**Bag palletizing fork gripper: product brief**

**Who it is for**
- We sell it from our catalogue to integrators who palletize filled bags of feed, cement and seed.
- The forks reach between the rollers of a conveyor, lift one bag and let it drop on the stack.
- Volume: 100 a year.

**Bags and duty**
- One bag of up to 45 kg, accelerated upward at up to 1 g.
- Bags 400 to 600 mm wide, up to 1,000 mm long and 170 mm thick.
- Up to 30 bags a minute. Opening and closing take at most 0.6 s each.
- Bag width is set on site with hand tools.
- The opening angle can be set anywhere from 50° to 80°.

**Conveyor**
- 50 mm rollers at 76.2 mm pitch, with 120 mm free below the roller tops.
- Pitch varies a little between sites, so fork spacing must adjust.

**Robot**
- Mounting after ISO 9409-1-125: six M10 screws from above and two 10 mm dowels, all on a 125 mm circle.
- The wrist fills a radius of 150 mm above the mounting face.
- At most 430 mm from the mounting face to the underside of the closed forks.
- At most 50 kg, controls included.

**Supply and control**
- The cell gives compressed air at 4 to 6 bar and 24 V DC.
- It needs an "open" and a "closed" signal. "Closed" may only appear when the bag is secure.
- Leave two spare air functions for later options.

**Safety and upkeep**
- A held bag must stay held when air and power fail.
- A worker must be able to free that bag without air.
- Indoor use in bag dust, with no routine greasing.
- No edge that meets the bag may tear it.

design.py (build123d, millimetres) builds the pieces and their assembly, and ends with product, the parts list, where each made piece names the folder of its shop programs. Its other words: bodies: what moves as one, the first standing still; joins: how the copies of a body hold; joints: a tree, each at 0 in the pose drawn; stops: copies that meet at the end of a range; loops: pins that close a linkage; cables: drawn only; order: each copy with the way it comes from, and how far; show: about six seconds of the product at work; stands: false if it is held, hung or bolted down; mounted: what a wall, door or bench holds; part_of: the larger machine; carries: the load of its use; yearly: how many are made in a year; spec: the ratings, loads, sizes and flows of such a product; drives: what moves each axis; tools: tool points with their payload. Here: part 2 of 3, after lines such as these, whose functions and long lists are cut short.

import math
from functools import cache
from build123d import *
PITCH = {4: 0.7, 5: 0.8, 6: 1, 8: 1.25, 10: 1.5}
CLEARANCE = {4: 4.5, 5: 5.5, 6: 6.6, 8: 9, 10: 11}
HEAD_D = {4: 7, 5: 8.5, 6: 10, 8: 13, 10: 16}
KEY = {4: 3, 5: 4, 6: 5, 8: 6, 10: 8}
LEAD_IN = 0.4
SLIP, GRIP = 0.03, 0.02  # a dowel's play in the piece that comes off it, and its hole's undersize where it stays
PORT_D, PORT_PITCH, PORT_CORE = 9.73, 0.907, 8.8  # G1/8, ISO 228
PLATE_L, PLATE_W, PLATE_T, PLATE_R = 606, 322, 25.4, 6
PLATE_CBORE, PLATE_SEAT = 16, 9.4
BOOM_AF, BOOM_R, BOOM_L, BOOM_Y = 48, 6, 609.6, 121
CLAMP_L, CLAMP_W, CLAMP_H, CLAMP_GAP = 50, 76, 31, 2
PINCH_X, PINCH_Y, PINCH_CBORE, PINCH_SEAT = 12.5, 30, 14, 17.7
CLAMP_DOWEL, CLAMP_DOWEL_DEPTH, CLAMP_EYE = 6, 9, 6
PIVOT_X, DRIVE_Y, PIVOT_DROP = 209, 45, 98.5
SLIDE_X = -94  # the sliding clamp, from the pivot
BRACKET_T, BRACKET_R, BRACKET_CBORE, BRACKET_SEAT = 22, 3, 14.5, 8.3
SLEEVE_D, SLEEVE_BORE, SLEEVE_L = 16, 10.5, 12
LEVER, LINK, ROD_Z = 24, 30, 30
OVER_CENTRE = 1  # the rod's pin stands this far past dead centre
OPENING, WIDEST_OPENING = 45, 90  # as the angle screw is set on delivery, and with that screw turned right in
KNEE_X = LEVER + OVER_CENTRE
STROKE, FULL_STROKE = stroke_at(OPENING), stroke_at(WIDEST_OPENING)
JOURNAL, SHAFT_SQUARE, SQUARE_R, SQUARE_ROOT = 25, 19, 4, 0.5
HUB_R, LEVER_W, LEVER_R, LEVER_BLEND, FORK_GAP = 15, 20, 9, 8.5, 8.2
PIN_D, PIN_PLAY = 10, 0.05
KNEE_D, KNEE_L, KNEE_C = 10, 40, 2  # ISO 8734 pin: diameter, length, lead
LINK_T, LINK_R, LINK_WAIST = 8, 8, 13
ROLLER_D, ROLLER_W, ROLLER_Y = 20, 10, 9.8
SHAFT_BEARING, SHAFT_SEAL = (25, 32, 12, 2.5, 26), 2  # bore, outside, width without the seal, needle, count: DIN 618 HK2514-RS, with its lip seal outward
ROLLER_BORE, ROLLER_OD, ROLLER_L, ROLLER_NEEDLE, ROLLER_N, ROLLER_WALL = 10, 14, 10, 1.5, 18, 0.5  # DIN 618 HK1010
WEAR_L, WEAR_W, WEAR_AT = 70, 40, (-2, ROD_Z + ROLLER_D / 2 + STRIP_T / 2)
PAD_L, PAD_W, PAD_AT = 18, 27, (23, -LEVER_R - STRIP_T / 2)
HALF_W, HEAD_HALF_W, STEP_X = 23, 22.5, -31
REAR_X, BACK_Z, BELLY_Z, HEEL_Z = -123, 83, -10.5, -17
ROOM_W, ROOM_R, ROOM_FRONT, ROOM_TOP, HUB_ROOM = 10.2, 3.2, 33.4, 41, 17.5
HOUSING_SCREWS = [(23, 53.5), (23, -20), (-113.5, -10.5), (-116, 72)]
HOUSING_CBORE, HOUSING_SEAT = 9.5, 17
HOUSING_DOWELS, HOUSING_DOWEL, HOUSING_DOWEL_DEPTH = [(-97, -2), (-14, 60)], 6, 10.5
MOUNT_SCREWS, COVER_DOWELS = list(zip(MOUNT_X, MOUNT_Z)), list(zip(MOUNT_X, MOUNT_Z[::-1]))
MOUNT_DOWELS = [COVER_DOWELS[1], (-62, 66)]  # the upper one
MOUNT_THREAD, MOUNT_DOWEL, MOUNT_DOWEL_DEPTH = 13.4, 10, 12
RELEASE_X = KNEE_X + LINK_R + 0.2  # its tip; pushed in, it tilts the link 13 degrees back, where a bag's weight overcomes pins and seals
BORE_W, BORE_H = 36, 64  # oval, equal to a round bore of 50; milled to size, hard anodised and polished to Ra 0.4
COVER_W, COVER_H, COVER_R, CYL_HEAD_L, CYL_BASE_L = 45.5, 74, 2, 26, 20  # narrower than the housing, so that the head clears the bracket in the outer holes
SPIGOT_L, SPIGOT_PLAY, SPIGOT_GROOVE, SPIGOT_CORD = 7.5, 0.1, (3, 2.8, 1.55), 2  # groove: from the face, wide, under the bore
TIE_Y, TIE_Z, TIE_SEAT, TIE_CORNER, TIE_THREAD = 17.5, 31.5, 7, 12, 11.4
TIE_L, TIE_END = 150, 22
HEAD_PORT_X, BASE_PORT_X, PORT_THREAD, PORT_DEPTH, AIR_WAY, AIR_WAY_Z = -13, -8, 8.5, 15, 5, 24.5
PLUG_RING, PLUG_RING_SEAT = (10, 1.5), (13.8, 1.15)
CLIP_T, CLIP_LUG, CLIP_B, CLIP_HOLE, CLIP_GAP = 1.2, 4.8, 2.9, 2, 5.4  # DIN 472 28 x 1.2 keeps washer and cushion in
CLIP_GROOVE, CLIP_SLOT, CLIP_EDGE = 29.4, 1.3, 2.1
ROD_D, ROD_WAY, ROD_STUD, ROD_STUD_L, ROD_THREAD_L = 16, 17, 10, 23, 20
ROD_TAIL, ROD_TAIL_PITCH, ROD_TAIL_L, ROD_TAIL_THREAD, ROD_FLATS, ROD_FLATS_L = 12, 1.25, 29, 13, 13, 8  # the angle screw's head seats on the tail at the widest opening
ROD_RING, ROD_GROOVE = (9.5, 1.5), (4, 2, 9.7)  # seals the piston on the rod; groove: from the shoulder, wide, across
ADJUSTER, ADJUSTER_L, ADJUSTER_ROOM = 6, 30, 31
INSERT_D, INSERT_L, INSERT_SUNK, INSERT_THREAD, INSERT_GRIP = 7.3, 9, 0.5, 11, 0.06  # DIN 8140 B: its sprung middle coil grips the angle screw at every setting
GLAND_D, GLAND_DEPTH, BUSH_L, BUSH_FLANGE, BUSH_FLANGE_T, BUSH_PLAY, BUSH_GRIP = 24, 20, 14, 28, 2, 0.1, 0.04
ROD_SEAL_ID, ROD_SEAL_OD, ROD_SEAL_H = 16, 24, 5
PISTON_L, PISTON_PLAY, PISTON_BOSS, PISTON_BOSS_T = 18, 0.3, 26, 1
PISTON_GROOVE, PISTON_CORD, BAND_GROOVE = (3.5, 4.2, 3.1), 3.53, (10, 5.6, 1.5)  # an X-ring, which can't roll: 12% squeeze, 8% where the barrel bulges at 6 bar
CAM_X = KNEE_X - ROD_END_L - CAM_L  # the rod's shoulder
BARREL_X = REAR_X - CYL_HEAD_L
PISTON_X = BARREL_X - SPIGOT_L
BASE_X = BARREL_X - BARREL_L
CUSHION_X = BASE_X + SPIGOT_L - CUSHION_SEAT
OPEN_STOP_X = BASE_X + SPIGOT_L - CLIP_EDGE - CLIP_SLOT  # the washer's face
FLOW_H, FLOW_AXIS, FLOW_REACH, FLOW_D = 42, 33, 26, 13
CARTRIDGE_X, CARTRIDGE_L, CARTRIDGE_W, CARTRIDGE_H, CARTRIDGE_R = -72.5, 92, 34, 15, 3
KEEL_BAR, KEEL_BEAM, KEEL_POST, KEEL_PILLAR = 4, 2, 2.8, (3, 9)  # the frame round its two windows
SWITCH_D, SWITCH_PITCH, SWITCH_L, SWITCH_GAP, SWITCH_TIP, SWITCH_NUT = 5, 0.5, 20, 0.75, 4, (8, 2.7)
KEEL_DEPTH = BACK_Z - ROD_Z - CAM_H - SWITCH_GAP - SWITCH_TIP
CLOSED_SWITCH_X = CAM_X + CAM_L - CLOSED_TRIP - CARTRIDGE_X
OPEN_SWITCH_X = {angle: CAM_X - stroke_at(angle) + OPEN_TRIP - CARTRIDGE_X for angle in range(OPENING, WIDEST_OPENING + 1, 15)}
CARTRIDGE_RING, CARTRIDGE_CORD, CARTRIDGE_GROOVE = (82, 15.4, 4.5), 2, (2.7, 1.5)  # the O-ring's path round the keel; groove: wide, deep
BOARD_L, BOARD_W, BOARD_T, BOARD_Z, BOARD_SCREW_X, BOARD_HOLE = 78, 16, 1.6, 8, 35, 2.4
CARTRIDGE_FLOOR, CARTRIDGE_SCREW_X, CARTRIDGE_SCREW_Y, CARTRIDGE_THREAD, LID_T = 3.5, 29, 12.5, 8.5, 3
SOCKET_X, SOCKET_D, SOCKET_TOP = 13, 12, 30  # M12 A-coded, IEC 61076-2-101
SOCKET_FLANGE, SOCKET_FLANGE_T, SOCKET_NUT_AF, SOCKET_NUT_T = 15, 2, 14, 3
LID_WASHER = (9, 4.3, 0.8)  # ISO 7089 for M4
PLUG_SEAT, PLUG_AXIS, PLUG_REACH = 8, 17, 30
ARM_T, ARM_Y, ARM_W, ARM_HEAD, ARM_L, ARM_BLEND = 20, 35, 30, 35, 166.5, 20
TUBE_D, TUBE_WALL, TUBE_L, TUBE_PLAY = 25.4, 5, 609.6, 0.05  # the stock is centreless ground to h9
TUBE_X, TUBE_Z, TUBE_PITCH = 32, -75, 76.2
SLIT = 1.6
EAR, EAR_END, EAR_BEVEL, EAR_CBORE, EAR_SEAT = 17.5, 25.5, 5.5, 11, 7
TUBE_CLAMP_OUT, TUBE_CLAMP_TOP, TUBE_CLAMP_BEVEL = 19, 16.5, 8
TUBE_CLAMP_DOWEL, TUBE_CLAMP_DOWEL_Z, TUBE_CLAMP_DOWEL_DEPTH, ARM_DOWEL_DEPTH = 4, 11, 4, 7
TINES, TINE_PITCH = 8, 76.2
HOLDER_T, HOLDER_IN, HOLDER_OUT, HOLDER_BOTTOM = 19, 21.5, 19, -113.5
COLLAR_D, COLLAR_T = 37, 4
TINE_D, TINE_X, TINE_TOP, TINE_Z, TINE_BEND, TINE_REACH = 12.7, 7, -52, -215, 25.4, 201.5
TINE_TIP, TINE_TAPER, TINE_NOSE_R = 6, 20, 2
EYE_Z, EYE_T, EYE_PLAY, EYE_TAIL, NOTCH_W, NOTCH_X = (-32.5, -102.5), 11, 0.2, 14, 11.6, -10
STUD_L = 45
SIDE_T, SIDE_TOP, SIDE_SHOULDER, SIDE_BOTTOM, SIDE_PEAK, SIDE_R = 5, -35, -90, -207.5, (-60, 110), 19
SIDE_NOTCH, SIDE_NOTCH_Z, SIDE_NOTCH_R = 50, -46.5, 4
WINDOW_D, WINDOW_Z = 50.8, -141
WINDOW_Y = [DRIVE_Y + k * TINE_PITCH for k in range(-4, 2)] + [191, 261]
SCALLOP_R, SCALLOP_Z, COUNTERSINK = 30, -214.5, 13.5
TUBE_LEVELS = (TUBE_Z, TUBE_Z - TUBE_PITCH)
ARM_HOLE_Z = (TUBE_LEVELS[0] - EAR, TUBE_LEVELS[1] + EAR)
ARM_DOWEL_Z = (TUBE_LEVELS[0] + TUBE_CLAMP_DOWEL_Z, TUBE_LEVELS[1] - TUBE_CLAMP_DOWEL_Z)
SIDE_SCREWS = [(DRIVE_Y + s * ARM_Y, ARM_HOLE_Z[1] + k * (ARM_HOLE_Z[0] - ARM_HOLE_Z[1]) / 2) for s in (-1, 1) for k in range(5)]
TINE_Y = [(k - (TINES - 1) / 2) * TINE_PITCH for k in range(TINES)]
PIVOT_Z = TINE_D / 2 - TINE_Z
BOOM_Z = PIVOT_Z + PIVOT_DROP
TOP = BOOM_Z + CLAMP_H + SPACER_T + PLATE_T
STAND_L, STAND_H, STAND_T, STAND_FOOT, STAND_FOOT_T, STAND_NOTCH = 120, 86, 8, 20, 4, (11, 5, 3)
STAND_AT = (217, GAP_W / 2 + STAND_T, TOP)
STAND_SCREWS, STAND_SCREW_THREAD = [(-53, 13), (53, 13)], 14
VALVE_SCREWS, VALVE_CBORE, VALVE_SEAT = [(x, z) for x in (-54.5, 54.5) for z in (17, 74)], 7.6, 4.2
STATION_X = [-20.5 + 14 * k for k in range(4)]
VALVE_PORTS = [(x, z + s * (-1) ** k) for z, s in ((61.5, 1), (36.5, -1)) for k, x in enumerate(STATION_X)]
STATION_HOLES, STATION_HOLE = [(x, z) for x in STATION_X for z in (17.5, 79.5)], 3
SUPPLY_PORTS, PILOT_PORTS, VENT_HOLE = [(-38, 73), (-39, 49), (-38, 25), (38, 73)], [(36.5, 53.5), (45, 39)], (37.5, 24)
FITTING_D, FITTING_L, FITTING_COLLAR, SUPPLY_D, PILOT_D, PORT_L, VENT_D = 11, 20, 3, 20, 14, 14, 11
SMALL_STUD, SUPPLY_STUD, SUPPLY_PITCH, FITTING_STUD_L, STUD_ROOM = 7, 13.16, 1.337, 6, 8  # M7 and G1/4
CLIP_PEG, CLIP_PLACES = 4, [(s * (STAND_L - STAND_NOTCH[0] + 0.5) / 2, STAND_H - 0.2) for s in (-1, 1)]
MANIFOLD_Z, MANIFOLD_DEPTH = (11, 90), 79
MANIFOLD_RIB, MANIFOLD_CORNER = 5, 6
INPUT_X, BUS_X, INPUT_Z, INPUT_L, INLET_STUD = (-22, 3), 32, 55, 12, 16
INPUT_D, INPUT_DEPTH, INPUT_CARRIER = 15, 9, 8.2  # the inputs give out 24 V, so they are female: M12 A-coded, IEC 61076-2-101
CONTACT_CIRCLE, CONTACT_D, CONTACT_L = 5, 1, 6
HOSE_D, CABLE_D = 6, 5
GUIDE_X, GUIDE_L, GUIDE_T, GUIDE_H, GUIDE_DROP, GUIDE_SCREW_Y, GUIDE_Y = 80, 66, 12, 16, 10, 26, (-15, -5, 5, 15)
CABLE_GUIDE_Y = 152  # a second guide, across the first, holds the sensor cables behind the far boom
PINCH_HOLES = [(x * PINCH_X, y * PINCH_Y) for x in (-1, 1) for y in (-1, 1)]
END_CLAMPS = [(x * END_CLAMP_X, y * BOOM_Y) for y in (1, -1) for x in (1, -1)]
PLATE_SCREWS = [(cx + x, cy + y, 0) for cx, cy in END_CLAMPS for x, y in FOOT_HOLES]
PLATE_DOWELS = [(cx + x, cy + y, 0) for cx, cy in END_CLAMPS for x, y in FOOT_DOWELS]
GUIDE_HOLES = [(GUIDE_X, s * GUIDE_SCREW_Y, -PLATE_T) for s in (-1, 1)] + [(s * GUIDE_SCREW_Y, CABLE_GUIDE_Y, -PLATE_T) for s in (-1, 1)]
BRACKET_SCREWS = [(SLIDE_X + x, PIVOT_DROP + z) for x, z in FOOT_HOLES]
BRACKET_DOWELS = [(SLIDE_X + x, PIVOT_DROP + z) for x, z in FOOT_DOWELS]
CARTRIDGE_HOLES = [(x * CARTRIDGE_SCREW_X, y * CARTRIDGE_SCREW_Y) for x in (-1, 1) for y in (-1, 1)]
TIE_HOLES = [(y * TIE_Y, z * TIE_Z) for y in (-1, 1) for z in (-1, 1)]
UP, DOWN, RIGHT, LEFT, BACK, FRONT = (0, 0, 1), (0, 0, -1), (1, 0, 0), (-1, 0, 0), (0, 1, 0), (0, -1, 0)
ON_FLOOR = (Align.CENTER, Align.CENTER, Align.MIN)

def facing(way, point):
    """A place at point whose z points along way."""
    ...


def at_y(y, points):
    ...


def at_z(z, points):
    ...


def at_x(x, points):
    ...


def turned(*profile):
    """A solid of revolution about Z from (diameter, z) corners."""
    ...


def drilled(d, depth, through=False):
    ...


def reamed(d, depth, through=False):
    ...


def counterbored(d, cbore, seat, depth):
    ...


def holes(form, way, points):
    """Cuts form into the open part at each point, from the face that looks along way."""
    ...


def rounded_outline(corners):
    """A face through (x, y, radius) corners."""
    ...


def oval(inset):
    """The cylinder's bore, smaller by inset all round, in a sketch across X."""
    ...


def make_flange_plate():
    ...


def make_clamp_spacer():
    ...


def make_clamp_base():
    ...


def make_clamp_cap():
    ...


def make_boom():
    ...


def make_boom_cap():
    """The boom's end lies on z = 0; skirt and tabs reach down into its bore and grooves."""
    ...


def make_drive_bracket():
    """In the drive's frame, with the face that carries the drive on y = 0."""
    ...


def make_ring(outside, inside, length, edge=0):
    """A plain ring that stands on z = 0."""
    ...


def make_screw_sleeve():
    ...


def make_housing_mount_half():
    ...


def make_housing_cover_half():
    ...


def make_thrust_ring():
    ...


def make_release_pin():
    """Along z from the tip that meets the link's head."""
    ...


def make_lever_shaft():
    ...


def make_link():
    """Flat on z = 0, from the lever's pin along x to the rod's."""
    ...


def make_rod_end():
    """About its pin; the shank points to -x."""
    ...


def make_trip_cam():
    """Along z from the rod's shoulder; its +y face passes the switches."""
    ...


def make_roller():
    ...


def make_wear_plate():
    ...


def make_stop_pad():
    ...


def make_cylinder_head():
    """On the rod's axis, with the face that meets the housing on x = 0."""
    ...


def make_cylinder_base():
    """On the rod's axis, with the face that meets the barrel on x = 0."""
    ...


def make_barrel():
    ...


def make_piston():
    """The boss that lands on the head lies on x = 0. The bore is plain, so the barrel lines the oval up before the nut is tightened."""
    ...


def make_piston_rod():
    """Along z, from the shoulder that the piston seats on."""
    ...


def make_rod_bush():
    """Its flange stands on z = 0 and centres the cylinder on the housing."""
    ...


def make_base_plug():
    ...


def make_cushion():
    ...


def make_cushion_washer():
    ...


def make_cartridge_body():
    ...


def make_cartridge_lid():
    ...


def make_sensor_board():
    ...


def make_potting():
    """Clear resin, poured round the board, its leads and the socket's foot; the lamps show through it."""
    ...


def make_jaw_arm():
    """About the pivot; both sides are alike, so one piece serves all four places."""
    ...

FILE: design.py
def ear_bevels(z, way, width):
    """Takes both corners off the end at z, which looks along way (1 or -1), so that it follows the screw's head."""
    with BuildSketch(Plane.YZ, mode=Mode.PRIVATE) as corners:
        with Locations(*[(s * width / 2, z) for s in (-1, 1)]):
            RegularPolygon(EAR_BEVEL, 4)
    extrude(corners.sketch, amount=TUBE_X, both=True, mode=Mode.SUBTRACT)


def make_tube_clamp():
    """About its tube; one screw through both ears pinches the tube and holds the clamp on the arm."""
    back = ARM_W / 2 - TUBE_X
    with BuildPart() as clamp:
        with BuildSketch(Plane.XZ):
            Polygon((back, -EAR_END), (TUBE_CLAMP_OUT, -EAR_END), (TUBE_CLAMP_OUT, TUBE_CLAMP_TOP - TUBE_CLAMP_BEVEL),
                    (TUBE_CLAMP_OUT - TUBE_CLAMP_BEVEL, TUBE_CLAMP_TOP), (back, TUBE_CLAMP_TOP), align=None)
            Rectangle(SLIT, EAR_END, align=(Align.CENTER, Align.MAX), mode=Mode.SUBTRACT)
        extrude(amount=ARM_T / 2, both=True)
        ear_bevels(-EAR_END, -1, ARM_T)
        for s in (-1, 1):
            holes(reamed(TUBE_D + TUBE_PLAY, ARM_T, True), (0, s, 0), [(0, s * ARM_T / 2, 0)])
        holes(counterbored(6, EAR_CBORE, EAR_SEAT, TUBE_CLAMP_OUT - back), RIGHT, [(TUBE_CLAMP_OUT, 0, -EAR)])
        holes(reamed(TUBE_CLAMP_DOWEL + SLIP, TUBE_CLAMP_DOWEL_DEPTH), LEFT, [(back, 0, TUBE_CLAMP_DOWEL_Z)])
    return clamp.part


def make_tine_tube():
    return make_ring(TUBE_D, TUBE_D - 2 * TUBE_WALL, TUBE_L)


def make_tine_holder():
    """About the upper tube, which it pinches; the lower one keeps it from turning."""
    vee = TINE_X - TUBE_X + TINE_D / math.sqrt(2)
    with BuildPart() as holder:
        with BuildSketch(Plane.XZ):
            Polygon((-HOLDER_IN, HOLDER_BOTTOM), (HOLDER_OUT, HOLDER_BOTTOM), (HOLDER_OUT, EAR_END), (-HOLDER_IN, EAR_END), align=None)
            Rectangle(SLIT, EAR_END, align=(Align.CENTER, Align.MIN), mode=Mode.SUBTRACT)
            with Locations(*[(NOTCH_X, z) for z in EYE_Z]):
                Rectangle(HOLDER_IN, NOTCH_W, align=(Align.MAX, Align.CENTER), mode=Mode.SUBTRACT)
        extrude(amount=HOLDER_T / 2, both=True)
        ear_bevels(EAR_END, 1, HOLDER_T)
        ear_bevels(HOLDER_BOTTOM, -1, HOLDER_T)
        with Locations((0, 0, -TUBE_PITCH)):
            Cylinder(COLLAR_D / 2, HOLDER_T + 2 * COLLAR_T, rotation=(90, 0, 0))
        with BuildSketch(Plane.XY.offset(EAR_END)):  # the vee that the tine lies in
            with Locations((vee - HOLDER_T / 2, 0)):
                RegularPolygon(HOLDER_T / 2, 4)
        extrude(amount=HOLDER_BOTTOM - EAR_END, mode=Mode.SUBTRACT)
        for s in (-1, 1):
            holes(reamed(TUBE_D + TUBE_PLAY, HOLDER_T, True), (0, s, 0), [(0, s * HOLDER_T / 2, 0)])
            holes(reamed(TUBE_D + 3 * TUBE_PLAY, HOLDER_T, True), (0, s, 0), [(0, s * (HOLDER_T / 2 + COLLAR_T), -TUBE_PITCH)])
        holes(counterbored(6, EAR_CBORE, EAR_SEAT, HOLDER_OUT), RIGHT, [(HOLDER_OUT, 0, EAR)])
        holes(drilled(6, HOLDER_IN, True), RIGHT, [(0, 0, EAR)])
        holes(drilled(CLEARANCE[6], HOLDER_OUT - NOTCH_X, True), RIGHT, [(HOLDER_OUT, 0, z) for z in EYE_Z])
    return holder.part


def make_tine_eye():
    """About its bore; a stud in its tail locks the tine in the bore, and its nut draws both into the holder's vee."""
    with BuildPart() as eye:
        with BuildSketch():
            Circle(HOLDER_T / 2)
            Rectangle(EYE_TAIL, HOLDER_T, align=(Align.MIN, Align.CENTER))
            Circle((TINE_D + EYE_PLAY) / 2, mode=Mode.SUBTRACT)
        extrude(amount=EYE_T / 2, both=True)
        holes(drilled(6, EYE_TAIL, True), RIGHT, [(EYE_TAIL, 0, 0)])
    return eye.part


def make_tine():
    """From the top of its leg."""
    drop = TINE_Z - TINE_TOP
    with BuildPart() as tine:
        with BuildLine(Plane.XZ):
            FilletPolyline((0, 0), (0, drop), (TINE_TAPER - TINE_REACH, drop), radius=TINE_BEND)
        with BuildSketch():
            Circle(TINE_D / 2)
        sweep()
        chamfer(tine.faces().sort_by(Axis.Z)[-1].edges(), 0.5)
        with Locations(facing(LEFT, (TINE_TAPER - TINE_REACH, 0, drop))):
            Cone(TINE_D / 2, TINE_TIP / 2, TINE_TAPER, align=ON_FLOOR)
        fillet(tine.faces().sort_by(Axis.X)[0].edges(), TINE_NOSE_R)  # no edge to tear a bag
    return tine.part


def make_side_plate():
    """The bag's face lies on x = 0, the fork's middle on y = 0 and the pivot's height on z = 0."""
    end, (peak_from, peak_to) = TUBE_L / 2, SIDE_PEAK
    with BuildPart() as plate:
        with BuildSketch(Plane.YZ):
            add(rounded_outline([(-end, SIDE_BOTTOM, SIDE_R), (end, SIDE_BOTTOM, SIDE_R), (end, SIDE_SHOULDER, SIDE_R), (peak_to, SIDE_TOP, 2 * SIDE_R),
                                 (peak_from, SIDE_TOP, 2 * SIDE_R), (-end, SIDE_SHOULDER, SIDE_R)]))
            with Locations((DRIVE_Y, SIDE_NOTCH_Z)):  # passes the drive's head as the jaw opens
                RectangleRounded(SIDE_NOTCH, SIDE_NOTCH, SIDE_NOTCH_R, align=(Align.CENTER, Align.MIN), mode=Mode.SUBTRACT)
            with Locations(*[(y, WINDOW_Z) for y in WINDOW_Y]):
                Circle(WINDOW_D / 2, mode=Mode.SUBTRACT)
            with Locations(*[(y + TINE_PITCH / 2, SCALLOP_Z) for y in TINE_Y[:-1]]):  # clear of the conveyor's rollers
                Circle(SCALLOP_R, mode=Mode.SUBTRACT)
        extrude(amount=SIDE_T)
        sink = (COUNTERSINK - CLEARANCE[6]) / 2
        holes(turned((0, 0), (COUNTERSINK, 0), (CLEARANCE[6], -sink), (CLEARANCE[6], -SIDE_T), (0, -SIDE_T)), LEFT, at_x(0, SIDE_SCREWS))
    return plate.part


# ---- Controls
def make_manifold_bracket():
    notch_l, notch_h, notch_r = STAND_NOTCH
    with BuildPart() as bracket:
        with BuildSketch(Plane.XZ):
            Rectangle(STAND_L, STAND_H, align=(Align.CENTER, Align.MIN))
            with Locations(*[(s * STAND_L / 2, STAND_H) for s in (-1, 1)]):
                RectangleRounded(2 * notch_l, 2 * notch_h, notch_r + 0.2, mode=Mode.SUBTRACT)
        extrude(amount=STAND_T)
        Box(STAND_L, STAND_FOOT, STAND_FOOT_T, align=(Align.CENTER, Align.MIN, Align.MIN))
        for d, points in ((FITTING_D + 1, VALVE_PORTS), (SUPPLY_D + 1, SUPPLY_PORTS), (PILOT_D + 1, PILOT_PORTS), (VENT_D, [VENT_HOLE]), (STATION_HOLE, STATION_HOLES)):
            holes(drilled(d, STAND_T, True), FRONT, at_y(-STAND_T, points))
        holes(counterbored(4, VALVE_CBORE, VALVE_SEAT, STAND_T), FRONT, at_y(-STAND_T, VALVE_SCREWS))
        holes(drilled(CLEARANCE[6], STAND_FOOT_T, True), UP, at_z(STAND_FOOT_T, STAND_SCREWS))
    return bracket.part


def make_hose_guide():
    """A comb: hoses and cables are laid in its slots, plugs and all, and the flange plate closes them."""
    with BuildPart() as guide:
        with BuildSketch():
            RectangleRounded(GUIDE_T, GUIDE_L, 3)
        extrude(amount=-GUIDE_H)
        with BuildSketch(Plane.YZ):
            with Locations(*[(y, 0) for y in GUIDE_Y]):
                SlotCenterToCenter(2 * GUIDE_DROP, HOSE_D + 1, rotation=90)
        extrude(amount=GUIDE_T, both=True, mode=Mode.SUBTRACT)
        holes(drilled(CLEARANCE[5], GUIDE_H, True), UP, [(0, s * GUIDE_SCREW_Y, 0) for s in (-1, 1)])
    return guide.part


# ---- Bought parts
def make_manifold():
    """Sub-base, four valve slices between two end plates, and the bus head behind them."""
    low, high = MANIFOLD_Z
    with BuildPart() as manifold:
        for length, y0, y1, inset in ((STAND_L, 0, 10, 0), (STAND_L - 12, 10, 19, 2), (STAND_L - 6, 19, 39, 0), (STAND_L - 9, 39, 41, 1.5), (STAND_L - 6, 41, 71, 0),
                                      (STAND_L - 9, 71, 73, 1.5), (STAND_L - 4, 73, MANIFOLD_DEPTH, 0)):
            with Locations((0, y0, low + inset)):
                Box(length, y1 - y0, high - low - 2 * inset, align=(Align.CENTER, Align.MIN, Align.MIN))
        with BuildSketch(Plane.XY.offset(high)):  # joints between the slices, hand overrides and lamps
            with Locations(*[(x, 45) for x in [STATION_X[0] - 7] + [x + 7 for x in STATION_X]]):
                Rectangle(1, 52)
            with Locations(*[(x, y) for x in STATION_X for y in (25, 34, 48, 57, 66)]):
                RectangleRounded(8, 5, 1.5)
        extrude(amount=-1.5, mode=Mode.SUBTRACT)
        with Locations((0, 39, (low + high) / 2)):  # a rib along each end plate
            Box(STAND_L - 6, 34, MANIFOLD_RIB, align=(Align.CENTER, Align.MIN, Align.CENTER))
        with Locations(*[facing(BACK, (s * (STAND_L - 4 - MANIFOLD_CORNER) / 2, 73, z)) for s in (-1, 1) for z in (low + MANIFOLD_CORNER / 2, high - MANIFOLD_CORNER / 2)]):
            Box(MANIFOLD_CORNER, MANIFOLD_CORNER, MANIFOLD_CORNER, align=ON_FLOOR, mode=Mode.SUBTRACT)  # the bus head's corner screws
            Cylinder(2.5, 3, align=ON_FLOOR)
        for s in (-1, 1):  # the tie rod's seat in each end plate
            holes(turned((10, 0), (15, 0), (15, -1.5), (10, -1.5)), (s, 0, 0), [(s * (STAND_L / 2 - 3), 59, (low + high) / 2)])
        holes(drilled(4, 9, True), FRONT, at_y(0, VALVE_SCREWS))
        holes(drilled(SMALL_STUD, STUD_ROOM, True), FRONT, at_y(0, VALVE_PORTS + PILOT_PORTS))
        holes(drilled(SUPPLY_STUD, STUD_ROOM, True), FRONT, at_y(0, SUPPLY_PORTS))
        holes(drilled(8, STUD_ROOM, True), FRONT, at_y(0, [VENT_HOLE]))
        holes(drilled(CLIP_PEG, STUD_ROOM, True), FRONT, at_y(0, CLIP_PLACES))
        with Locations(*[facing(FRONT, (x, MANIFOLD_DEPTH + INPUT_L, INPUT_Z)) for x in INPUT_X]):  # M12 sockets
            Cylinder(INPUT_D / 2, INPUT_L, align=ON_FLOOR)
            Cylinder(SOCKET_D / 2, INPUT_DEPTH, align=ON_FLOOR, mode=Mode.SUBTRACT)
            Cylinder(INPUT_CARRIER / 2, INPUT_DEPTH, align=ON_FLOOR)
            with PolarLocations(CONTACT_CIRCLE / 2, 4, 45):
                Cylinder(CONTACT_D / 2, INPUT_DEPTH, align=ON_FLOOR, mode=Mode.SUBTRACT)
        holes(drilled(INLET_STUD, STUD_ROOM, True), BACK, [(BUS_X, MANIFOLD_DEPTH, INPUT_Z)])
    return manifold.part


def make_power_inlet():
    """A panel plug for the robot's cable, M12 A-coded after IEC 61076-2-101; it seats on z = 0."""
    with BuildPart() as inlet:
        add(turned((0, -FITTING_STUD_L), (INLET_STUD, -FITTING_STUD_L), (INLET_STUD, 0), (SOCKET_D, 0), (SOCKET_D, INPUT_L + 2), (9, INPUT_L + 2), (9, 5), (0, 5)))
        with BuildSketch():
            RegularPolygon(9, 6, major_radius=False)
        extrude(amount=3)
        with Locations((0, 0, 5)):
            Cylinder(0.5, 6, align=ON_FLOOR)
            with PolarLocations(2.5, 4, 45):
                Cylinder(0.5, 6, align=ON_FLOOR)
    return inlet.part


def make_manifold_clip():
    notch_l, notch_h, notch_r = STAND_NOTCH
    with BuildPart() as clip:
        with BuildSketch(Plane.XZ):
            RectangleRounded(notch_l - 0.5, 2 * notch_h - 1, notch_r + 0.2)
        extrude(amount=STAND_T + 1)
        with Locations(facing(BACK, (0, 0, 0))):
            Cylinder(CLIP_PEG / 2, FITTING_STUD_L, align=ON_FLOOR)
    return clip.part


def collar_seat():
    """The mouth of a push-in port, with the groove that keeps its release collar."""
    return turned((0, 0), (7.6, 0), (7.6, -3), (8.6, -3), (8.6, -5.5), (0, -5.5))


def make_release_collar():
    bore = HOSE_D + 0.2
    with BuildPart() as collar:
        add(turned((bore, FITTING_COLLAR), (FITTING_D - 1.2, FITTING_COLLAR), (FITTING_D, FITTING_COLLAR - 0.6), (FITTING_D, 0), (7.5, 0), (7.5, -3.05), (8.3, -3.05),
                   (7.4, -4.5), (bore, -4.5)))
    return collar.part


def make_fitting(outside, tube, length, stud, edge=0.2):
    """A straight push-in fitting; it seats on z = 0."""
    with BuildPart() as fitting:
        add(turned((4, -FITTING_STUD_L), (stud, -FITTING_STUD_L), (stud, 0), (outside, 0), (outside, length - edge), (outside - 2 * edge, length),
                   (tube + 0.2, length), (tube + 0.2, 3), (4, 3)))
        if tube == HOSE_D:
            holes(collar_seat(), UP, [(0, 0, length)])
    return fitting.part


def make_flow_control():
    """A meter-out valve with a G1/8 stud on z = 0, a needle on top and a push-in port toward +x."""
    with BuildPart() as valve:
        add(turned((0, -6), (PORT_D - 1, -6), (PORT_D, -5.5), (PORT_D, 0), (FLOW_D - 1, 0), (FLOW_D - 1, FLOW_AXIS - 9), (FLOW_D, FLOW_AXIS - 9), (FLOW_D, FLOW_AXIS + 6),
                   (8, FLOW_AXIS + 6), (8, FLOW_H), (0, FLOW_H)))
        with BuildSketch():
            RegularPolygon(FLOW_D / 2, 6, major_radius=False)
        extrude(amount=6)
        with Locations(facing(RIGHT, (0, 0, FLOW_AXIS))):
            Cylinder(FITTING_D / 2, FLOW_REACH - FITTING_COLLAR, align=ON_FLOOR)
        holes(drilled(4, FLOW_AXIS + 8, True), DOWN, [(0, 0, -6)])
        holes(turned((0, 0), (HOSE_D + 0.2, 0), (HOSE_D + 0.2, -14), (4, -14), (4, FITTING_COLLAR - FLOW_REACH), (0, FITTING_COLLAR - FLOW_REACH)),
              RIGHT, [(FLOW_REACH - FITTING_COLLAR, 0, FLOW_AXIS)])
        holes(collar_seat(), RIGHT, [(FLOW_REACH - FITTING_COLLAR, 0, FLOW_AXIS)])
    return valve.part


def make_sensor_socket():
    with BuildPart() as socket:
        Cylinder(SOCKET_D / 2, SOCKET_TOP - BOARD_Z - BOARD_T, align=ON_FLOOR)
        with Locations((0, 0, CARTRIDGE_H - SOCKET_FLANGE_T - BOARD_Z - BOARD_T)):  # its nut draws this against the lid, which takes the cable's pull
            Cylinder(SOCKET_FLANGE / 2, SOCKET_FLANGE_T, align=ON_FLOOR)
        holes(drilled(9, PLUG_SEAT, True), UP, [(0, 0, SOCKET_TOP - BOARD_Z - BOARD_T)])
        with Locations((0, 0, SOCKET_TOP - BOARD_Z - BOARD_T - PLUG_SEAT)):
            with PolarLocations(2.5, 4, 45):
                Cylinder(0.5, PLUG_SEAT - 2, align=ON_FLOOR)
    return socket.part


def make_cable_plug():
    """An angled M12 plug; the socket's end lies on z = 0 and the cable leaves toward +x."""
    with BuildPart() as plug:
        add(turned((SOCKET_D, -PLUG_SEAT), (15, -PLUG_SEAT), (15, 4), (12, 4), (12, PLUG_AXIS + 3), (9, PLUG_AXIS + 5), (0, PLUG_AXIS + 5), (0, 0), (SOCKET_D, 0)))
        with Locations(facing(RIGHT, (0, 0, PLUG_AXIS - 2))):
            Cone(5.5, 4, PLUG_REACH, align=ON_FLOOR)
    return plug.part


def make_input_plug():
    """The sensor cable's other end, an angled male M12 plug; the input's mouth lies on z = 0 and the cable leaves toward +x."""
    bore = INPUT_CARRIER + 2 * LEAD_IN
    with BuildPart() as plug:
        add(turned((bore, -PLUG_SEAT), (SOCKET_D, -PLUG_SEAT), (SOCKET_D, 0), (INPUT_D, 0), (INPUT_D, PLUG_SEAT), (SOCKET_D, PLUG_SEAT), (SOCKET_D, PLUG_AXIS + 3),
                   (9, PLUG_AXIS + 5), (0, PLUG_AXIS + 5), (0, 0), (bore, 0)))
        with Locations(facing(RIGHT, (0, 0, PLUG_AXIS - 2))):
            Cone(5.5, 4, PLUG_REACH, align=ON_FLOOR)
        with Locations((0, 0, -CONTACT_L)):
            with PolarLocations(CONTACT_CIRCLE / 2, 4, 45):
                Cylinder(CONTACT_D / 2, CONTACT_L, align=ON_FLOOR)
    return plug.part


def make_oval_ring(cord, depth):
    """An O-ring laid in an oval groove of that depth, across X."""
    with BuildPart() as ring:
        with BuildSketch(Plane.YZ, mode=Mode.PRIVATE) as line:
            oval(depth / 2)
        path = line.sketch.faces()[0].outer_wire()
        with BuildSketch(Plane(origin=path @ 0, z_dir=path % 0)):
            Circle(cord / 2)
        sweep(path=path)
    return ring.part


def make_piston_seal():
    """An X-ring laid in the piston's groove, across X."""
    lobe = 0.22 * PISTON_CORD
    with BuildPart() as ring:
        with BuildSketch(Plane.YZ, mode=Mode.PRIVATE) as line:
            oval(PISTON_GROOVE[2] / 2)
        path = line.sketch.faces()[0].outer_wire()
        with BuildSketch(Plane(origin=path @ 0, x_dir=RIGHT, z_dir=path % 0)):
            Rectangle(PISTON_CORD - lobe, PISTON_CORD - lobe)
            with GridLocations(PISTON_CORD - 2 * lobe, PISTON_CORD - 2 * lobe, 2, 2):
                Circle(lobe)
        sweep(path=path)
    return ring.part


def make_cartridge_seal():
    """An O-ring laid round the keel."""
    with BuildPart() as ring:
        with BuildSketch(mode=Mode.PRIVATE) as line:
            RectangleRounded(*CARTRIDGE_RING)
        path = line.sketch.faces()[0].outer_wire()
        with BuildSketch(Plane(origin=path @ 0, z_dir=path % 0)):
            Circle(CARTRIDGE_CORD / 2)
        sweep(path=path)
    return ring.part


def make_cushion_clip():
    outer = CLIP_GROOVE / 2  # it presses on the groove's floor
    reach, across = outer - CLIP_LUG + CLIP_HOLE, CLIP_GAP / 2 + CLIP_HOLE  # a plier hole from the middle of the ring, and of the gap
    turn = math.asin(across / reach)
    with BuildPart() as ring:
        with BuildSketch() as outline:
            Circle(outer + CLIP_B)
            with Locations((0, -0.2 * CLIP_B)):
                Circle(outer - 0.8 * CLIP_B, mode=Mode.SUBTRACT)  # off centre: the ring thins towards its lugs
            with Locations(Location((0, 0, 0), (0, 0, math.degrees(turn)))):
                with Locations((-CLIP_GAP / 4, -outer)):
                    Rectangle(2 * CLIP_HOLE + CLIP_GAP / 2, 2 * CLIP_LUG)
            mirror(about=Plane.YZ)
            Circle(outer, mode=Mode.INTERSECT)
            Rectangle(CLIP_GAP, 2 * outer, align=(Align.CENTER, Align.MAX), mode=Mode.SUBTRACT)
            fillet(outline.vertices(), 0.2 * CLIP_B)
            with Locations(*[(side * across, -reach * math.cos(turn)) for side in (-1, 1)]):
                Circle(CLIP_HOLE / 2, mode=Mode.SUBTRACT)
        extrude(amount=CLIP_T)
    return ring.part


def make_lock_insert():
    """A wire thread insert whose middle coil is drawn tight; it stands on z = 0."""
    coil, tight = PITCH[ADJUSTER], ADJUSTER - INSERT_GRIP
    with BuildPart() as insert:
        add(turned((ADJUSTER, 0), (INSERT_D, 0), (INSERT_D, INSERT_L), (ADJUSTER, INSERT_L), (ADJUSTER, INSERT_L / 2 + coil), (tight, INSERT_L / 2 + coil),
                   (tight, INSERT_L / 2 - coil), (ADJUSTER, INSERT_L / 2 - coil)))
    return insert.part


def make_guide_band():
    with BuildPart() as band:
        with BuildSketch(Plane.YZ):
            oval(0.08)
            SlotOverall(BORE_H - 2 * BAND_GROOVE[2], BORE_W - 2 * BAND_GROOVE[2], rotation=90, mode=Mode.SUBTRACT)
            Rectangle(BORE_W, 1.5, align=(Align.MIN, Align.CENTER), mode=Mode.SUBTRACT)
        extrude(amount=(BAND_GROOVE[1] - 0.2) / 2, both=True)
    return band.part


def make_o_ring(bore, cord):
    with BuildPart() as ring:
        Torus((bore + cord) / 2, cord / 2)
    return ring.part


def make_rod_seal_seal():
    r, w = ROD_SEAL_ID / 2, (ROD_SEAL_OD - ROD_SEAL_ID) / 2
    m = r + w / 2
    with BuildPart() as seal:
        with BuildSketch(Plane.XZ):
            with BuildLine():  # heel, outer lip, the open U, inner lip; the flanks stand back behind the lips
                Polyline((m, 0.55 * ROD_SEAL_H), (m - 0.2 * w, ROD_SEAL_H), (r + 0.12 * w, ROD_SEAL_H), (r, 0.82 * ROD_SEAL_H), (r + 0.05 * w, 0.4 * ROD_SEAL_H), (r + 0.02 * w, 0.06 * ROD_SEAL_H), (r + 0.07 * w, 0),
                         (r + 0.93 * w, 0), (r + 0.98 * w, 0.06 * ROD_SEAL_H), (r + 0.95 * w, 0.4 * ROD_SEAL_H), (r + w, 0.82 * ROD_SEAL_H), (r + 0.88 * w, ROD_SEAL_H), (m + 0.2 * w, ROD_SEAL_H), (m, 0.55 * ROD_SEAL_H))
            make_face()
            fillet(vertices().sort_by(lambda v: abs(v.X - m) + abs(v.Z - 0.55 * ROD_SEAL_H))[0], 0.1 * w)
        revolve(axis=Axis.Z)
    return seal.part


def make_knee_pin():
    with BuildPart() as pin:
        with Locations((0, 0, KNEE_C)):
            Cylinder(KNEE_D / 2, KNEE_L - KNEE_C, align=(Align.CENTER, Align.CENTER, Align.MIN))
        fillet(pin.edges().sort_by(Axis.Z)[-1], 0.08 * KNEE_D)  # the end that is struck
        Cone(KNEE_D / 2 - KNEE_C * math.tan(math.radians(15)), KNEE_D / 2, KNEE_C, align=(Align.CENTER, Align.CENTER, Align.MIN))  # the lead
    return pin.part


def make_roller_cup():
    with BuildPart() as cup:
        Cylinder(ROLLER_OD / 2, ROLLER_L)
        fillet(cup.edges().filter_by(GeomType.CIRCLE), 0.8 * ROLLER_WALL)  # drawn and rolled over
        Cylinder(ROLLER_OD / 2 - ROLLER_WALL, ROLLER_L - 2 * ROLLER_WALL, mode=Mode.SUBTRACT)
        Cylinder(ROLLER_BORE / 2 + 0.2 * ROLLER_NEEDLE, ROLLER_L, mode=Mode.SUBTRACT)  # the lips keep the cage in
    return Pos(0, 0, ROLLER_L / 2) * cup.part


def make_roller_needles():
    middle, room = (ROLLER_BORE + ROLLER_NEEDLE) / 2, ROLLER_L - 2 * ROLLER_WALL
    with BuildPart() as needles:
        Cylinder(middle + 0.25 * ROLLER_NEEDLE, room - 0.2)  # the cage
        Cylinder(middle - 0.2 * ROLLER_NEEDLE, room, mode=Mode.SUBTRACT)
        with PolarLocations(middle, ROLLER_N):
            Cylinder(ROLLER_NEEDLE / 2 - 0.01, room - 0.4 * ROLLER_NEEDLE - 0.6)
    return Pos(0, 0, ROLLER_L / 2) * needles.part


def make_bearing_cup(bore, outside, width, needle, count):
    wall = (outside - bore) / 2 - needle
    with BuildPart() as cup:
        Cylinder(outside / 2, width + SHAFT_SEAL, align=ON_FLOOR)
        fillet(cup.edges().filter_by(GeomType.CIRCLE), 0.8 * wall)
        with Locations((0, 0, width / 2)):
            Cylinder(outside / 2 - wall, width - 2 * wall, mode=Mode.SUBTRACT)
        mouth = bore + 0.4 * needle  # the seal is drawn as one with the cup, its lip just on the shaft
        add(turned((0, 0), (mouth, 0), (mouth, width), (bore, width + SHAFT_SEAL / 2), (mouth, width + SHAFT_SEAL / 2), (mouth, width + SHAFT_SEAL), (0, width + SHAFT_SEAL)),
            mode=Mode.SUBTRACT)
    return cup.part


def make_bearing_needles(bore, outside, width, needle, count):
    middle, room = (bore + needle) / 2, width - (outside - bore - 2 * needle)
    with BuildPart() as needles:
        with Locations((0, 0, width / 2)):
            Cylinder(middle + 0.25 * needle, room - 0.2)
            Cylinder(middle - 0.2 * needle, room, mode=Mode.SUBTRACT)
            with PolarLocations(middle, count):
                Cylinder(needle / 2 - 0.01, room - 0.4 * needle - 0.6)
    return needles.part


def hex_socket(z, af, depth):
    with BuildSketch(Plane.XY.offset(z), mode=Mode.PRIVATE) as socket:
        RegularPolygon(af / 2, 6, major_radius=False)
    extrude(socket.sketch, amount=-depth, mode=Mode.SUBTRACT)


def make_cap_screw(d, length):
    with BuildPart() as screw:
        add(turned((0, -length), (d - 1.2, -length), (d, 0.6 - length), (d, 0), (HEAD_D[d], 0), (HEAD_D[d], 0.9 * d), (HEAD_D[d] - 0.2 * d, d), (0, d)))
        hex_socket(d, KEY[d], 0.55 * d)
    return screw.part


def make_countersunk_screw(d, length):
    with BuildPart() as screw:
        add(turned((0, -length), (d - 1.2, -length), (d, 0.6 - length), (d, -0.62 * d), (2.24 * d, 0), (0, 0)))
        hex_socket(0, KEY[d] - 1, 0.44 * d)
    return screw.part


def make_set_screw(d, length):
    with BuildPart() as screw:
        add(turned((0, -length), (d - 1.2, -length), (d, 0.6 - length), (d, 0), (0, 0)))
        hex_socket(0, d / 2, d / 2)
    return screw.part


def make_nut(d, af, height):
    with BuildPart() as nut:
        with BuildSketch():
            RegularPolygon(af / 2, 6, major_radius=False)
        extrude(amount=height)
        add(turned((d, 0), (af, 0), (af + 2, 0.8), (af + 2, height - 0.8), (af, height), (d, height)), mode=Mode.INTERSECT)
    return nut.part


def make_lock_nut():
    with BuildPart() as nut:
        with BuildSketch():
            RegularPolygon(5, 6, major_radius=False)
        extrude(amount=5.2)
        add(turned((0, 0), (9.4, 0), (9.4, 6.3), (8, 7), (0, 7)))
        Cylinder(3, 7, align=ON_FLOOR, mode=Mode.SUBTRACT)
    return nut.part


def make_board_screw():
    with BuildPart() as screw:
        add(turned((0, -6.5), (0.4, -6.5), (2.2, -4.7), (2.2, 0), (4.2, 0), (4.2, 1.1), (2.8, 1.8), (0, 1.8)))
    return screw.part


def make_dowel(d, length):
    with BuildPart() as dowel:
        Cylinder(d / 2, length, align=ON_FLOOR)
        chamfer(dowel.edges().filter_by(GeomType.CIRCLE), min(0.1 * d, 0.6))
    return dowel.part


def make_switch():
    with BuildPart() as switch:
        Cylinder(SWITCH_D / 2, SWITCH_L, align=ON_FLOOR)
    return switch.part


# ---- Places
DRIVES = [Location((s * PIVOT_X, s * DRIVE_Y, PIVOT_Z), (0, 0, turn)) for s, turn in ((1, 0), (-1, 180))]
END_PLACES = [Location((x, y, BOOM_Z)) for x, y in END_CLAMPS]
SLIDE_PLACE = Location((SLIDE_X, BOOM_Y - DRIVE_Y, PIVOT_DROP), (90, 0, 0))
CLAMP_PLACES = END_PLACES + [drive * SLIDE_PLACE for drive in DRIVES]
STAND = Location(STAND_AT)
CARTRIDGE = Location((CARTRIDGE_X, 0, BACK_Z))
LID_SCREWS = [CARTRIDGE * Location(p) for p in at_z(CARTRIDGE_H + LID_T, CARTRIDGE_HOLES)]
SWITCH_X = (OPEN_SWITCH_X[OPENING], CLOSED_SWITCH_X)
SWITCHES = [CARTRIDGE * Location((x, 0, -KEEL_DEPTH)) for x in SWITCH_X]

FLOW_PLACES = [Location((REAR_X + HEAD_PORT_X, 0, ROD_Z + COVER_H / 2), (0, 0, 180)), Location((BASE_X + BASE_PORT_X, 0, ROD_Z + COVER_H / 2))]
SENSOR_PLUG = CARTRIDGE * Location((SOCKET_X, 0, SOCKET_TOP), (0, 0, 180))
INPUT_PLUGS = [STAND * Plane(origin=(x, MANIFOLD_DEPTH + INPUT_L, INPUT_Z), x_dir=DOWN, z_dir=BACK).location for x in INPUT_X]
FORK_Y = [y - DRIVE_Y for y in TINE_Y]
TUBE_CLAMPS = [Location((TUBE_X, s * ARM_Y, z), (turn, 0, 0)) for s in (-1, 1) for z, turn in zip(TUBE_LEVELS, (0, 180))]
EYES = [(y, TUBE_Z + z) for y in FORK_Y for z in EYE_Z]
EYE_X = TINE_X + EYE_PLAY / 2
STUD_X = TINE_X + TINE_D / 2 + STUD_L


def both(piece, *places):
    """Copies at these places of the first drive's frame, then at the same places of the second's."""
    return [drive * place * piece for drive in DRIVES for place in places]


def flat(way, point):
    """A place whose z points along way (FRONT or BACK) and whose x stays along X."""
    return Plane(origin=point, x_dir=RIGHT, z_dir=way).location


def on_rod(x, way=RIGHT):
    """A place on the rod's axis whose y points up."""
    return Plane(origin=(x, 0, ROD_Z), x_dir=(0, way[0], 0), z_dir=way).location


if __name__ == "__main__":
    here = Location()
    base, cap, spacer, boom, boom_cap = make_clamp_base(), make_clamp_cap(), make_clamp_spacer(), make_boom(), make_boom_cap()
    plate_screw, clamp_screw, long_dowel = make_cap_screw(8, 40), make_cap_screw(8, 30), make_dowel(CLAMP_DOWEL, 30)
    valve_screw, foot_screw, guide_screw = make_cap_screw(4, 10), make_cap_screw(6, 16), make_cap_screw(5, 25)
    fitting, collar = make_fitting(FITTING_D, HOSE_D, FITTING_L, SMALL_STUD), make_release_collar()
    supply_port, pilot_port = make_fitting(SUPPLY_D, 8, PORT_L, SUPPLY_STUD, 1.5), make_fitting(PILOT_D, 4, PORT_L, SMALL_STUD, 1.5)
    clip, cable_plug, input_plug = make_manifold_clip(), make_cable_plug(), make_input_plug()
    shaft_bearings = [facing((0, s, 0), (0, s * (ROOM_W + 0.15), 0)) for s in (1, -1)]
    rollers = [facing((0, s, 0), (KNEE_X, s * ROLLER_Y, ROD_Z)) for s in (1, -1)]
    link_place = Plane(origin=(LEVER, LINK_T / 2, 0.01), x_dir=(OVER_CENTRE, 0, ROD_Z), z_dir=FRONT).location
    ring_x = SPIGOT_GROOVE[0] + SPIGOT_GROOVE[1] / 2
    adjuster_x = OPEN_STOP_X + STROKE + ADJUSTER
    guide = make_hose_guide()
    assembly = Compound(children=[
        Location((0, 0, TOP)) * make_flange_plate(),  # Flange plate-1
        *[place * Location((0, 0, CLAMP_H)) * spacer for place in END_PLACES],  # Clamp spacer
        *[place * base for place in CLAMP_PLACES],  # Boom clamp base
        *[place * cap for place in CLAMP_PLACES],  # Boom clamp cap
        *[place * facing(DOWN, p) * clamp_screw for place in CLAMP_PLACES for p in at_z(-PINCH_SEAT, PINCH_HOLES)],  # Boom clamp screw
        *[Location((x, y, TOP - PLATE_SEAT)) * plate_screw for x, y, _ in PLATE_SCREWS],  # Plate screw
        *[Location((x, y, BOOM_Z + CLAMP_H - CLAMP_DOWEL_DEPTH + 0.5)) * long_dowel for x, y, _ in PLATE_DOWELS],  # Plate dowel
        *[Location((0, s * BOOM_Y, BOOM_Z)) * boom for s in (1, -1)],  # Boom
        *[Plane(origin=(s * BOOM_L / 2, y * BOOM_Y, BOOM_Z), x_dir=BACK, z_dir=(s, 0, 0)).location * boom_cap for y in (1, -1) for s in (1, -1)],  # Boom cap
        *both(make_drive_bracket(), Location((0, HALF_W, 0))),  # Drive bracket
        *both(make_cap_screw(8, 25), *[facing(FRONT, p) for p in at_y(HALF_W + BRACKET_SEAT, BRACKET_SCREWS)]),  # Bracket screw
        *both(make_dowel(CLAMP_DOWEL, 20), *[facing(FRONT, p) for p in at_y(HALF_W + BRACKET_T + CLAMP_DOWEL_DEPTH - 0.5, BRACKET_DOWELS)]),  # Bracket dowel
        *both(make_screw_sleeve(), *[facing(BACK, p) for p in at_y(HALF_W + BRACKET_T, MOUNT_SCREWS)]),  # Screw sleeve
        *both(make_cap_screw(10, 45), *[facing(BACK, p) for p in at_y(HALF_W + BRACKET_T + SLEEVE_L, MOUNT_SCREWS)]),  # Drive screw
        *both(make_dowel(MOUNT_DOWEL, 24), *[facing(BACK, p) for p in at_y(HALF_W - MOUNT_DOWEL_DEPTH + 0.5, MOUNT_DOWELS)]),  # Drive dowel
        *both(make_housing_mount_half(), here),  # Housing mount half
        *both(make_housing_cover_half(), here),  # Housing cover half
        *both(make_cap_screw(5, 30), *[facing(FRONT, p) for p in at_y(-HOUSING_SEAT, HOUSING_SCREWS)]),  # Housing screw
        *both(make_dowel(HOUSING_DOWEL, 20), *[facing(FRONT, p) for p in at_y(10, HOUSING_DOWELS)]),  # Housing dowel
        *both(make_bearing_cup(*SHAFT_BEARING), *shaft_bearings),  # Shaft bearing cup
        *both(make_bearing_needles(*SHAFT_BEARING), *shaft_bearings),  # Shaft bearing needles
        *both(make_wear_plate(), flat(FRONT, (WEAR_AT[0], WEAR_W / 2, WEAR_AT[1]))),  # Wear plate
        *both(make_stop_pad(), flat(FRONT, (PAD_AT[0], PAD_W / 2, PAD_AT[1]))),  # Stop pad
        *both(make_release_pin(), on_rod(RELEASE_X)),  # Release pin
        *both(make_lever_shaft(), here),  # Lever shaft
        *both(make_dowel(PIN_D, LEVER_W), facing(FRONT, (LEVER, LEVER_W / 2, 0))),  # Lever pin
        *both(make_link(), link_place),  # Toggle link
        *both(make_knee_pin(), facing(BACK, (KNEE_X, -KNEE_L / 2, ROD_Z))),  # Knee pin
        *both(make_roller(), *rollers),  # Guide roller
        *both(make_roller_cup(), *rollers),  # Roller bearing cup
        *both(make_roller_needles(), *rollers),  # Roller bearing needles
        *both(make_rod_end(), Location((KNEE_X, 0, ROD_Z))),  # Rod end
        *both(make_trip_cam(), on_rod(CAM_X)),  # Trip cam
        *both(make_piston_rod(), on_rod(PISTON_X)),  # Piston rod
        *both(make_piston(), Location((PISTON_X, 0, ROD_Z))),  # Piston
        *both(make_piston_seal(), Location((PISTON_X - PISTON_GROOVE[0] - PISTON_GROOVE[1] / 2, 0, ROD_Z))),  # Piston seal
        *both(make_guide_band(), Location((PISTON_X - BAND_GROOVE[0] - BAND_GROOVE[1] / 2, 0, ROD_Z))),  # Guide band
        *both(make_o_ring(*ROD_RING), on_rod(PISTON_X - ROD_GROOVE[0] - ROD_GROOVE[1] / 2)),  # Piston bore seal
        *both(make_nut(ROD_TAIL, 18, 6), on_rod(PISTON_X - PISTON_L, LEFT)),  # Piston nut, thread lock
        *both(make_lock_insert(), on_rod(PISTON_X - ROD_TAIL_L + INSERT_SUNK)),  # Lock insert
        *both(make_cap_screw(ADJUSTER, ADJUSTER_L), on_rod(adjuster_x, LEFT)),  # Angle screw
        *both(make_cylinder_head(), Location((REAR_X, 0, ROD_Z))),  # Cylinder head
        *both(make_rod_bush(), on_rod(REAR_X)),  # Rod bush
        *both(make_rod_seal_seal(), on_rod(REAR_X - BUSH_L, LEFT)),  # Rod seal
        *both(make_oval_ring(SPIGOT_CORD, SPIGOT_GROOVE[2]), Location((BARREL_X - ring_x, 0, ROD_Z)), Location((BASE_X + ring_x, 0, ROD_Z))),  # Barrel seal
        *both(make_barrel(), Location((BARREL_X, 0, ROD_Z))),  # Cylinder barrel
        *both(make_cylinder_base(), Location((BASE_X, 0, ROD_Z))),  # Cylinder base
        *both(make_cushion(), on_rod(CUSHION_X)),  # Cushion
        *both(make_cushion_washer(), on_rod(OPEN_STOP_X, LEFT)),  # Cushion washer
        *both(make_cushion_clip(), on_rod(OPEN_STOP_X + CLIP_SLOT - CLIP_T)),  # Cushion circlip
        *both(make_o_ring(*PLUG_RING), on_rod(BASE_X - CYL_BASE_L + PLUG_RING_SEAT[1] / 2)),  # Plug seal
        *both(make_base_plug(), on_rod(BASE_X - CYL_BASE_L, LEFT)),  # Base plug
        *both(make_cap_screw(5, TIE_L), *[facing(LEFT, (BASE_X - CYL_BASE_L + TIE_SEAT, y, ROD_Z + z)) for y, z in TIE_HOLES]),  # Tie rod, thread lock
        *both(make_flow_control(), *FLOW_PLACES),  # Flow control
        *both(collar, *[place * facing(RIGHT, (FLOW_REACH - FITTING_COLLAR, 0, FLOW_AXIS)) for place in FLOW_PLACES]),  # Flow control collar
        *both(make_cartridge_body(), CARTRIDGE),  # Cartridge body
        *both(make_cartridge_seal(), CARTRIDGE * Location((0, 0, CARTRIDGE_GROOVE[1] / 2))),  # Cartridge seal
        *both(make_switch(), *[place * Location((0, 0, -SWITCH_TIP)) for place in SWITCHES]),  # Position sensor
        *both(make_nut(SWITCH_D, *SWITCH_NUT), *[place * Location((0, 0, z)) for z in (KEEL_BAR, -SWITCH_NUT[1]) for place in SWITCHES]),  # Sensor nut, thread lock
        *both(make_sensor_board(), CARTRIDGE * Location((0, 0, BOARD_Z))),  # Sensor board
        *both(make_board_screw(), *[CARTRIDGE * Location((s * BOARD_SCREW_X, 0, BOARD_Z + BOARD_T)) for s in (-1, 1)]),  # Board screw
        *both(make_sensor_socket(), CARTRIDGE * Location((SOCKET_X, 0, BOARD_Z + BOARD_T))),  # Sensor socket
        *both(make_potting(), CARTRIDGE),  # Potting
        *both(make_cartridge_lid(), CARTRIDGE * Location((0, 0, CARTRIDGE_H))),  # Cartridge lid
        *both(make_nut(SOCKET_D, SOCKET_NUT_AF, SOCKET_NUT_T), CARTRIDGE * Location((SOCKET_X, 0, CARTRIDGE_H + LID_T))),  # Socket nut
        *both(make_ring(*LID_WASHER), *LID_SCREWS),  # Lid washer
        *both(make_cap_screw(4, 25), *[place * Location((0, 0, LID_WASHER[2])) for place in LID_SCREWS]),  # Cartridge screw, nylon patch
        *both(cable_plug, SENSOR_PLUG),  # Cable plug
        *[place * input_plug for place in INPUT_PLUGS],  # Input plug
        *both(make_thrust_ring(), *[facing((0, s, 0), (0, s * HEAD_HALF_W, 0)) for s in (-1, 1)]),  # Thrust ring
        *both(make_jaw_arm(), *[Location((0, s * ARM_Y, 0)) for s in (-1, 1)]),  # Jaw arm
        *both(make_set_screw(6, 6), *[facing((x, 0, 0), (x * (SHAFT_SQUARE / 2 + 6), s * ARM_Y, 0)) for s in (-1, 1) for x in (-1, 1)]),  # Arm set screw, thread lock
        *both(make_dowel(TUBE_CLAMP_DOWEL, 10), *[facing(RIGHT, (ARM_W / 2 - ARM_DOWEL_DEPTH + 0.5, s * ARM_Y, z)) for s in (-1, 1) for z in ARM_DOWEL_Z]),  # Arm dowel
        *both(make_tube_clamp(), *TUBE_CLAMPS),  # Tube clamp
        *both(make_cap_screw(6, 40), *[place * facing(RIGHT, (TUBE_CLAMP_OUT - EAR_SEAT, 0, -EAR)) for place in TUBE_CLAMPS]),  # Tube clamp screw
        *both(make_tine_tube(), *[facing(BACK, (TUBE_X, -DRIVE_Y - TUBE_L / 2, z)) for z in TUBE_LEVELS]),  # Tine tube
        *both(make_tine_holder(), *[Location((TUBE_X, y, TUBE_Z)) for y in FORK_Y]),  # Tine holder
        *both(make_cap_screw(6, 25), *[facing(RIGHT, (TUBE_X + HOLDER_OUT - EAR_SEAT, y, TUBE_Z + EAR)) for y in FORK_Y]),  # Holder screw
        *both(make_tine(), *[Location((TINE_X, y, TINE_TOP)) for y in FORK_Y]),  # Tine
        *both(make_tine_eye(), *[Location(p) for p in at_x(EYE_X, EYES)]),  # Tine eye
        *both(make_set_screw(6, STUD_L), *[facing(RIGHT, p) for p in at_x(STUD_X, EYES)]),  # Eye stud
        *both(make_lock_nut(), *[facing(RIGHT, p) for p in at_x(TUBE_X + HOLDER_OUT, EYES)]),  # Eye nut
        *both(make_side_plate(), Location((-ARM_W / 2 - SIDE_T, -DRIVE_Y, 0))),  # Side plate
        *both(make_countersunk_screw(6, 16), *[facing(LEFT, (-ARM_W / 2 - SIDE_T, s * ARM_Y, z)) for s in (-1, 1) for z in ARM_HOLE_Z]),  # Side plate screw, thread lock
        STAND * make_manifold_bracket(),  # Manifold bracket-1
        *[STAND * Location(p) * foot_screw for p in at_z(STAND_FOOT_T, STAND_SCREWS)],  # Foot screw
        STAND * make_manifold(),  # Valve manifold-1
        *[STAND * facing(FRONT, p) * valve_screw for p in at_y(VALVE_SEAT - STAND_T, VALVE_SCREWS)],  # Manifold screw
        *[STAND * facing(FRONT, p) * fitting for p in at_y(0, VALVE_PORTS)],  # Valve port
        *[STAND * facing(FRONT, p) * collar for p in at_y(-FITTING_L, VALVE_PORTS)],  # Valve port collar
        *[STAND * facing(FRONT, p) * supply_port for p in at_y(0, SUPPLY_PORTS)],  # Supply port
        *[STAND * facing(FRONT, p) * pilot_port for p in at_y(0, PILOT_PORTS)],  # Pilot port
        *[STAND * Location(p) * clip for p in at_y(0, CLIP_PLACES)],  # Manifold clip
        STAND * facing(BACK, (BUS_X, MANIFOLD_DEPTH, INPUT_Z)) * make_power_inlet(),  # Power inlet-1
        Location((GUIDE_X, 0, TOP - PLATE_T)) * guide,  # Hose guide-1
        Location((0, CABLE_GUIDE_Y, TOP - PLATE_T), (0, 0, 90)) * guide,  # Hose guide-2
        *[facing(DOWN, (x, y, TOP + z - GUIDE_H)) * guide_screw for x, y, z in GUIDE_HOLES],  # Guide screw, thread lock
    ])


# ---- The product
SIDES = ("right", "left")
PISTON_AREA = BORE_W * (BORE_H - BORE_W) + math.pi * BORE_W**2 / 4
BAR = 6
PULL, PUSH = round(BAR / 10 * (PISTON_AREA - math.pi * ROD_D**2 / 4)), round(BAR / 10 * PISTON_AREA)
PAYLOAD = 45
MANIFOLD = "pneumatic valve manifold, 4 stations: two 5/2 double solenoid valves 24 V 0.4 W and two blanking plates, 10 bar, with M12 bus head and inputs"
SEALED_BEARING = "sealed drawn cup needle bearing HK2514-RS, 25 x 32 x 14, greased"
FITTING = "push-in cartridge fitting M7, 6 mm tube, 10 bar"
FLOW_CONTROL = "meter-out flow control elbow G1/8, 6 mm tube, 10 bar"
ALUMINIUM, STRONG_ALUMINIUM, PROFILE = "aluminium 6061-T6", "aluminium 7075-T6", "aluminium 6063-T6"
CLEAR, BLACK, RED, DARK, ORANGE = "aluminium", "#1e1e20 anodised aluminium", "#c8232a anodised aluminium", "blackened steel", "#e8842c plastic"


def made(name, material, finish, **more):
    return {name: {"folder": name.lower().replace(" ", "_"), "material": material, "finish": finish, **more}}


def bought(name, sold_as, finish=DARK, **more):
    return {name: {"bought": sold_as, "finish": finish, **more}}


def thread(male, d, pitch, start, end):
    return {"male": male, "d": d, "pitch": pitch, "from": list(start), "to": list(end)}


def tie_threads(y):
    return [thread(False, 5, PITCH[5], (REAR_X, y, z), (REAR_X + TIE_THREAD, y, z)) for z in (ROD_Z - TIE_Z, ROD_Z + TIE_Z)]


def some(name, first, count=1):
    return [f"{name}-{first + k}" for k in range(count)]


def of(side, name, count=1):
    """The copies of a piece that belong to one drive or fork, which has count of them."""
    return some(name, side * count + 1, count)


def one(side, name):
    return f"{name}-{side + 1}"


def point(side, *p):
    return list((DRIVES[side] * Location(p)).position)


def way(side, x, y, z):
    return [-x, -y, z] if side else [x, y, z]


def put(copies, toward=None, travel=60):
    copies = [copies] if isinstance(copies, str) else copies
    return {"put": copies, "from": list(toward), "travel": travel} if toward else {"put": copies}
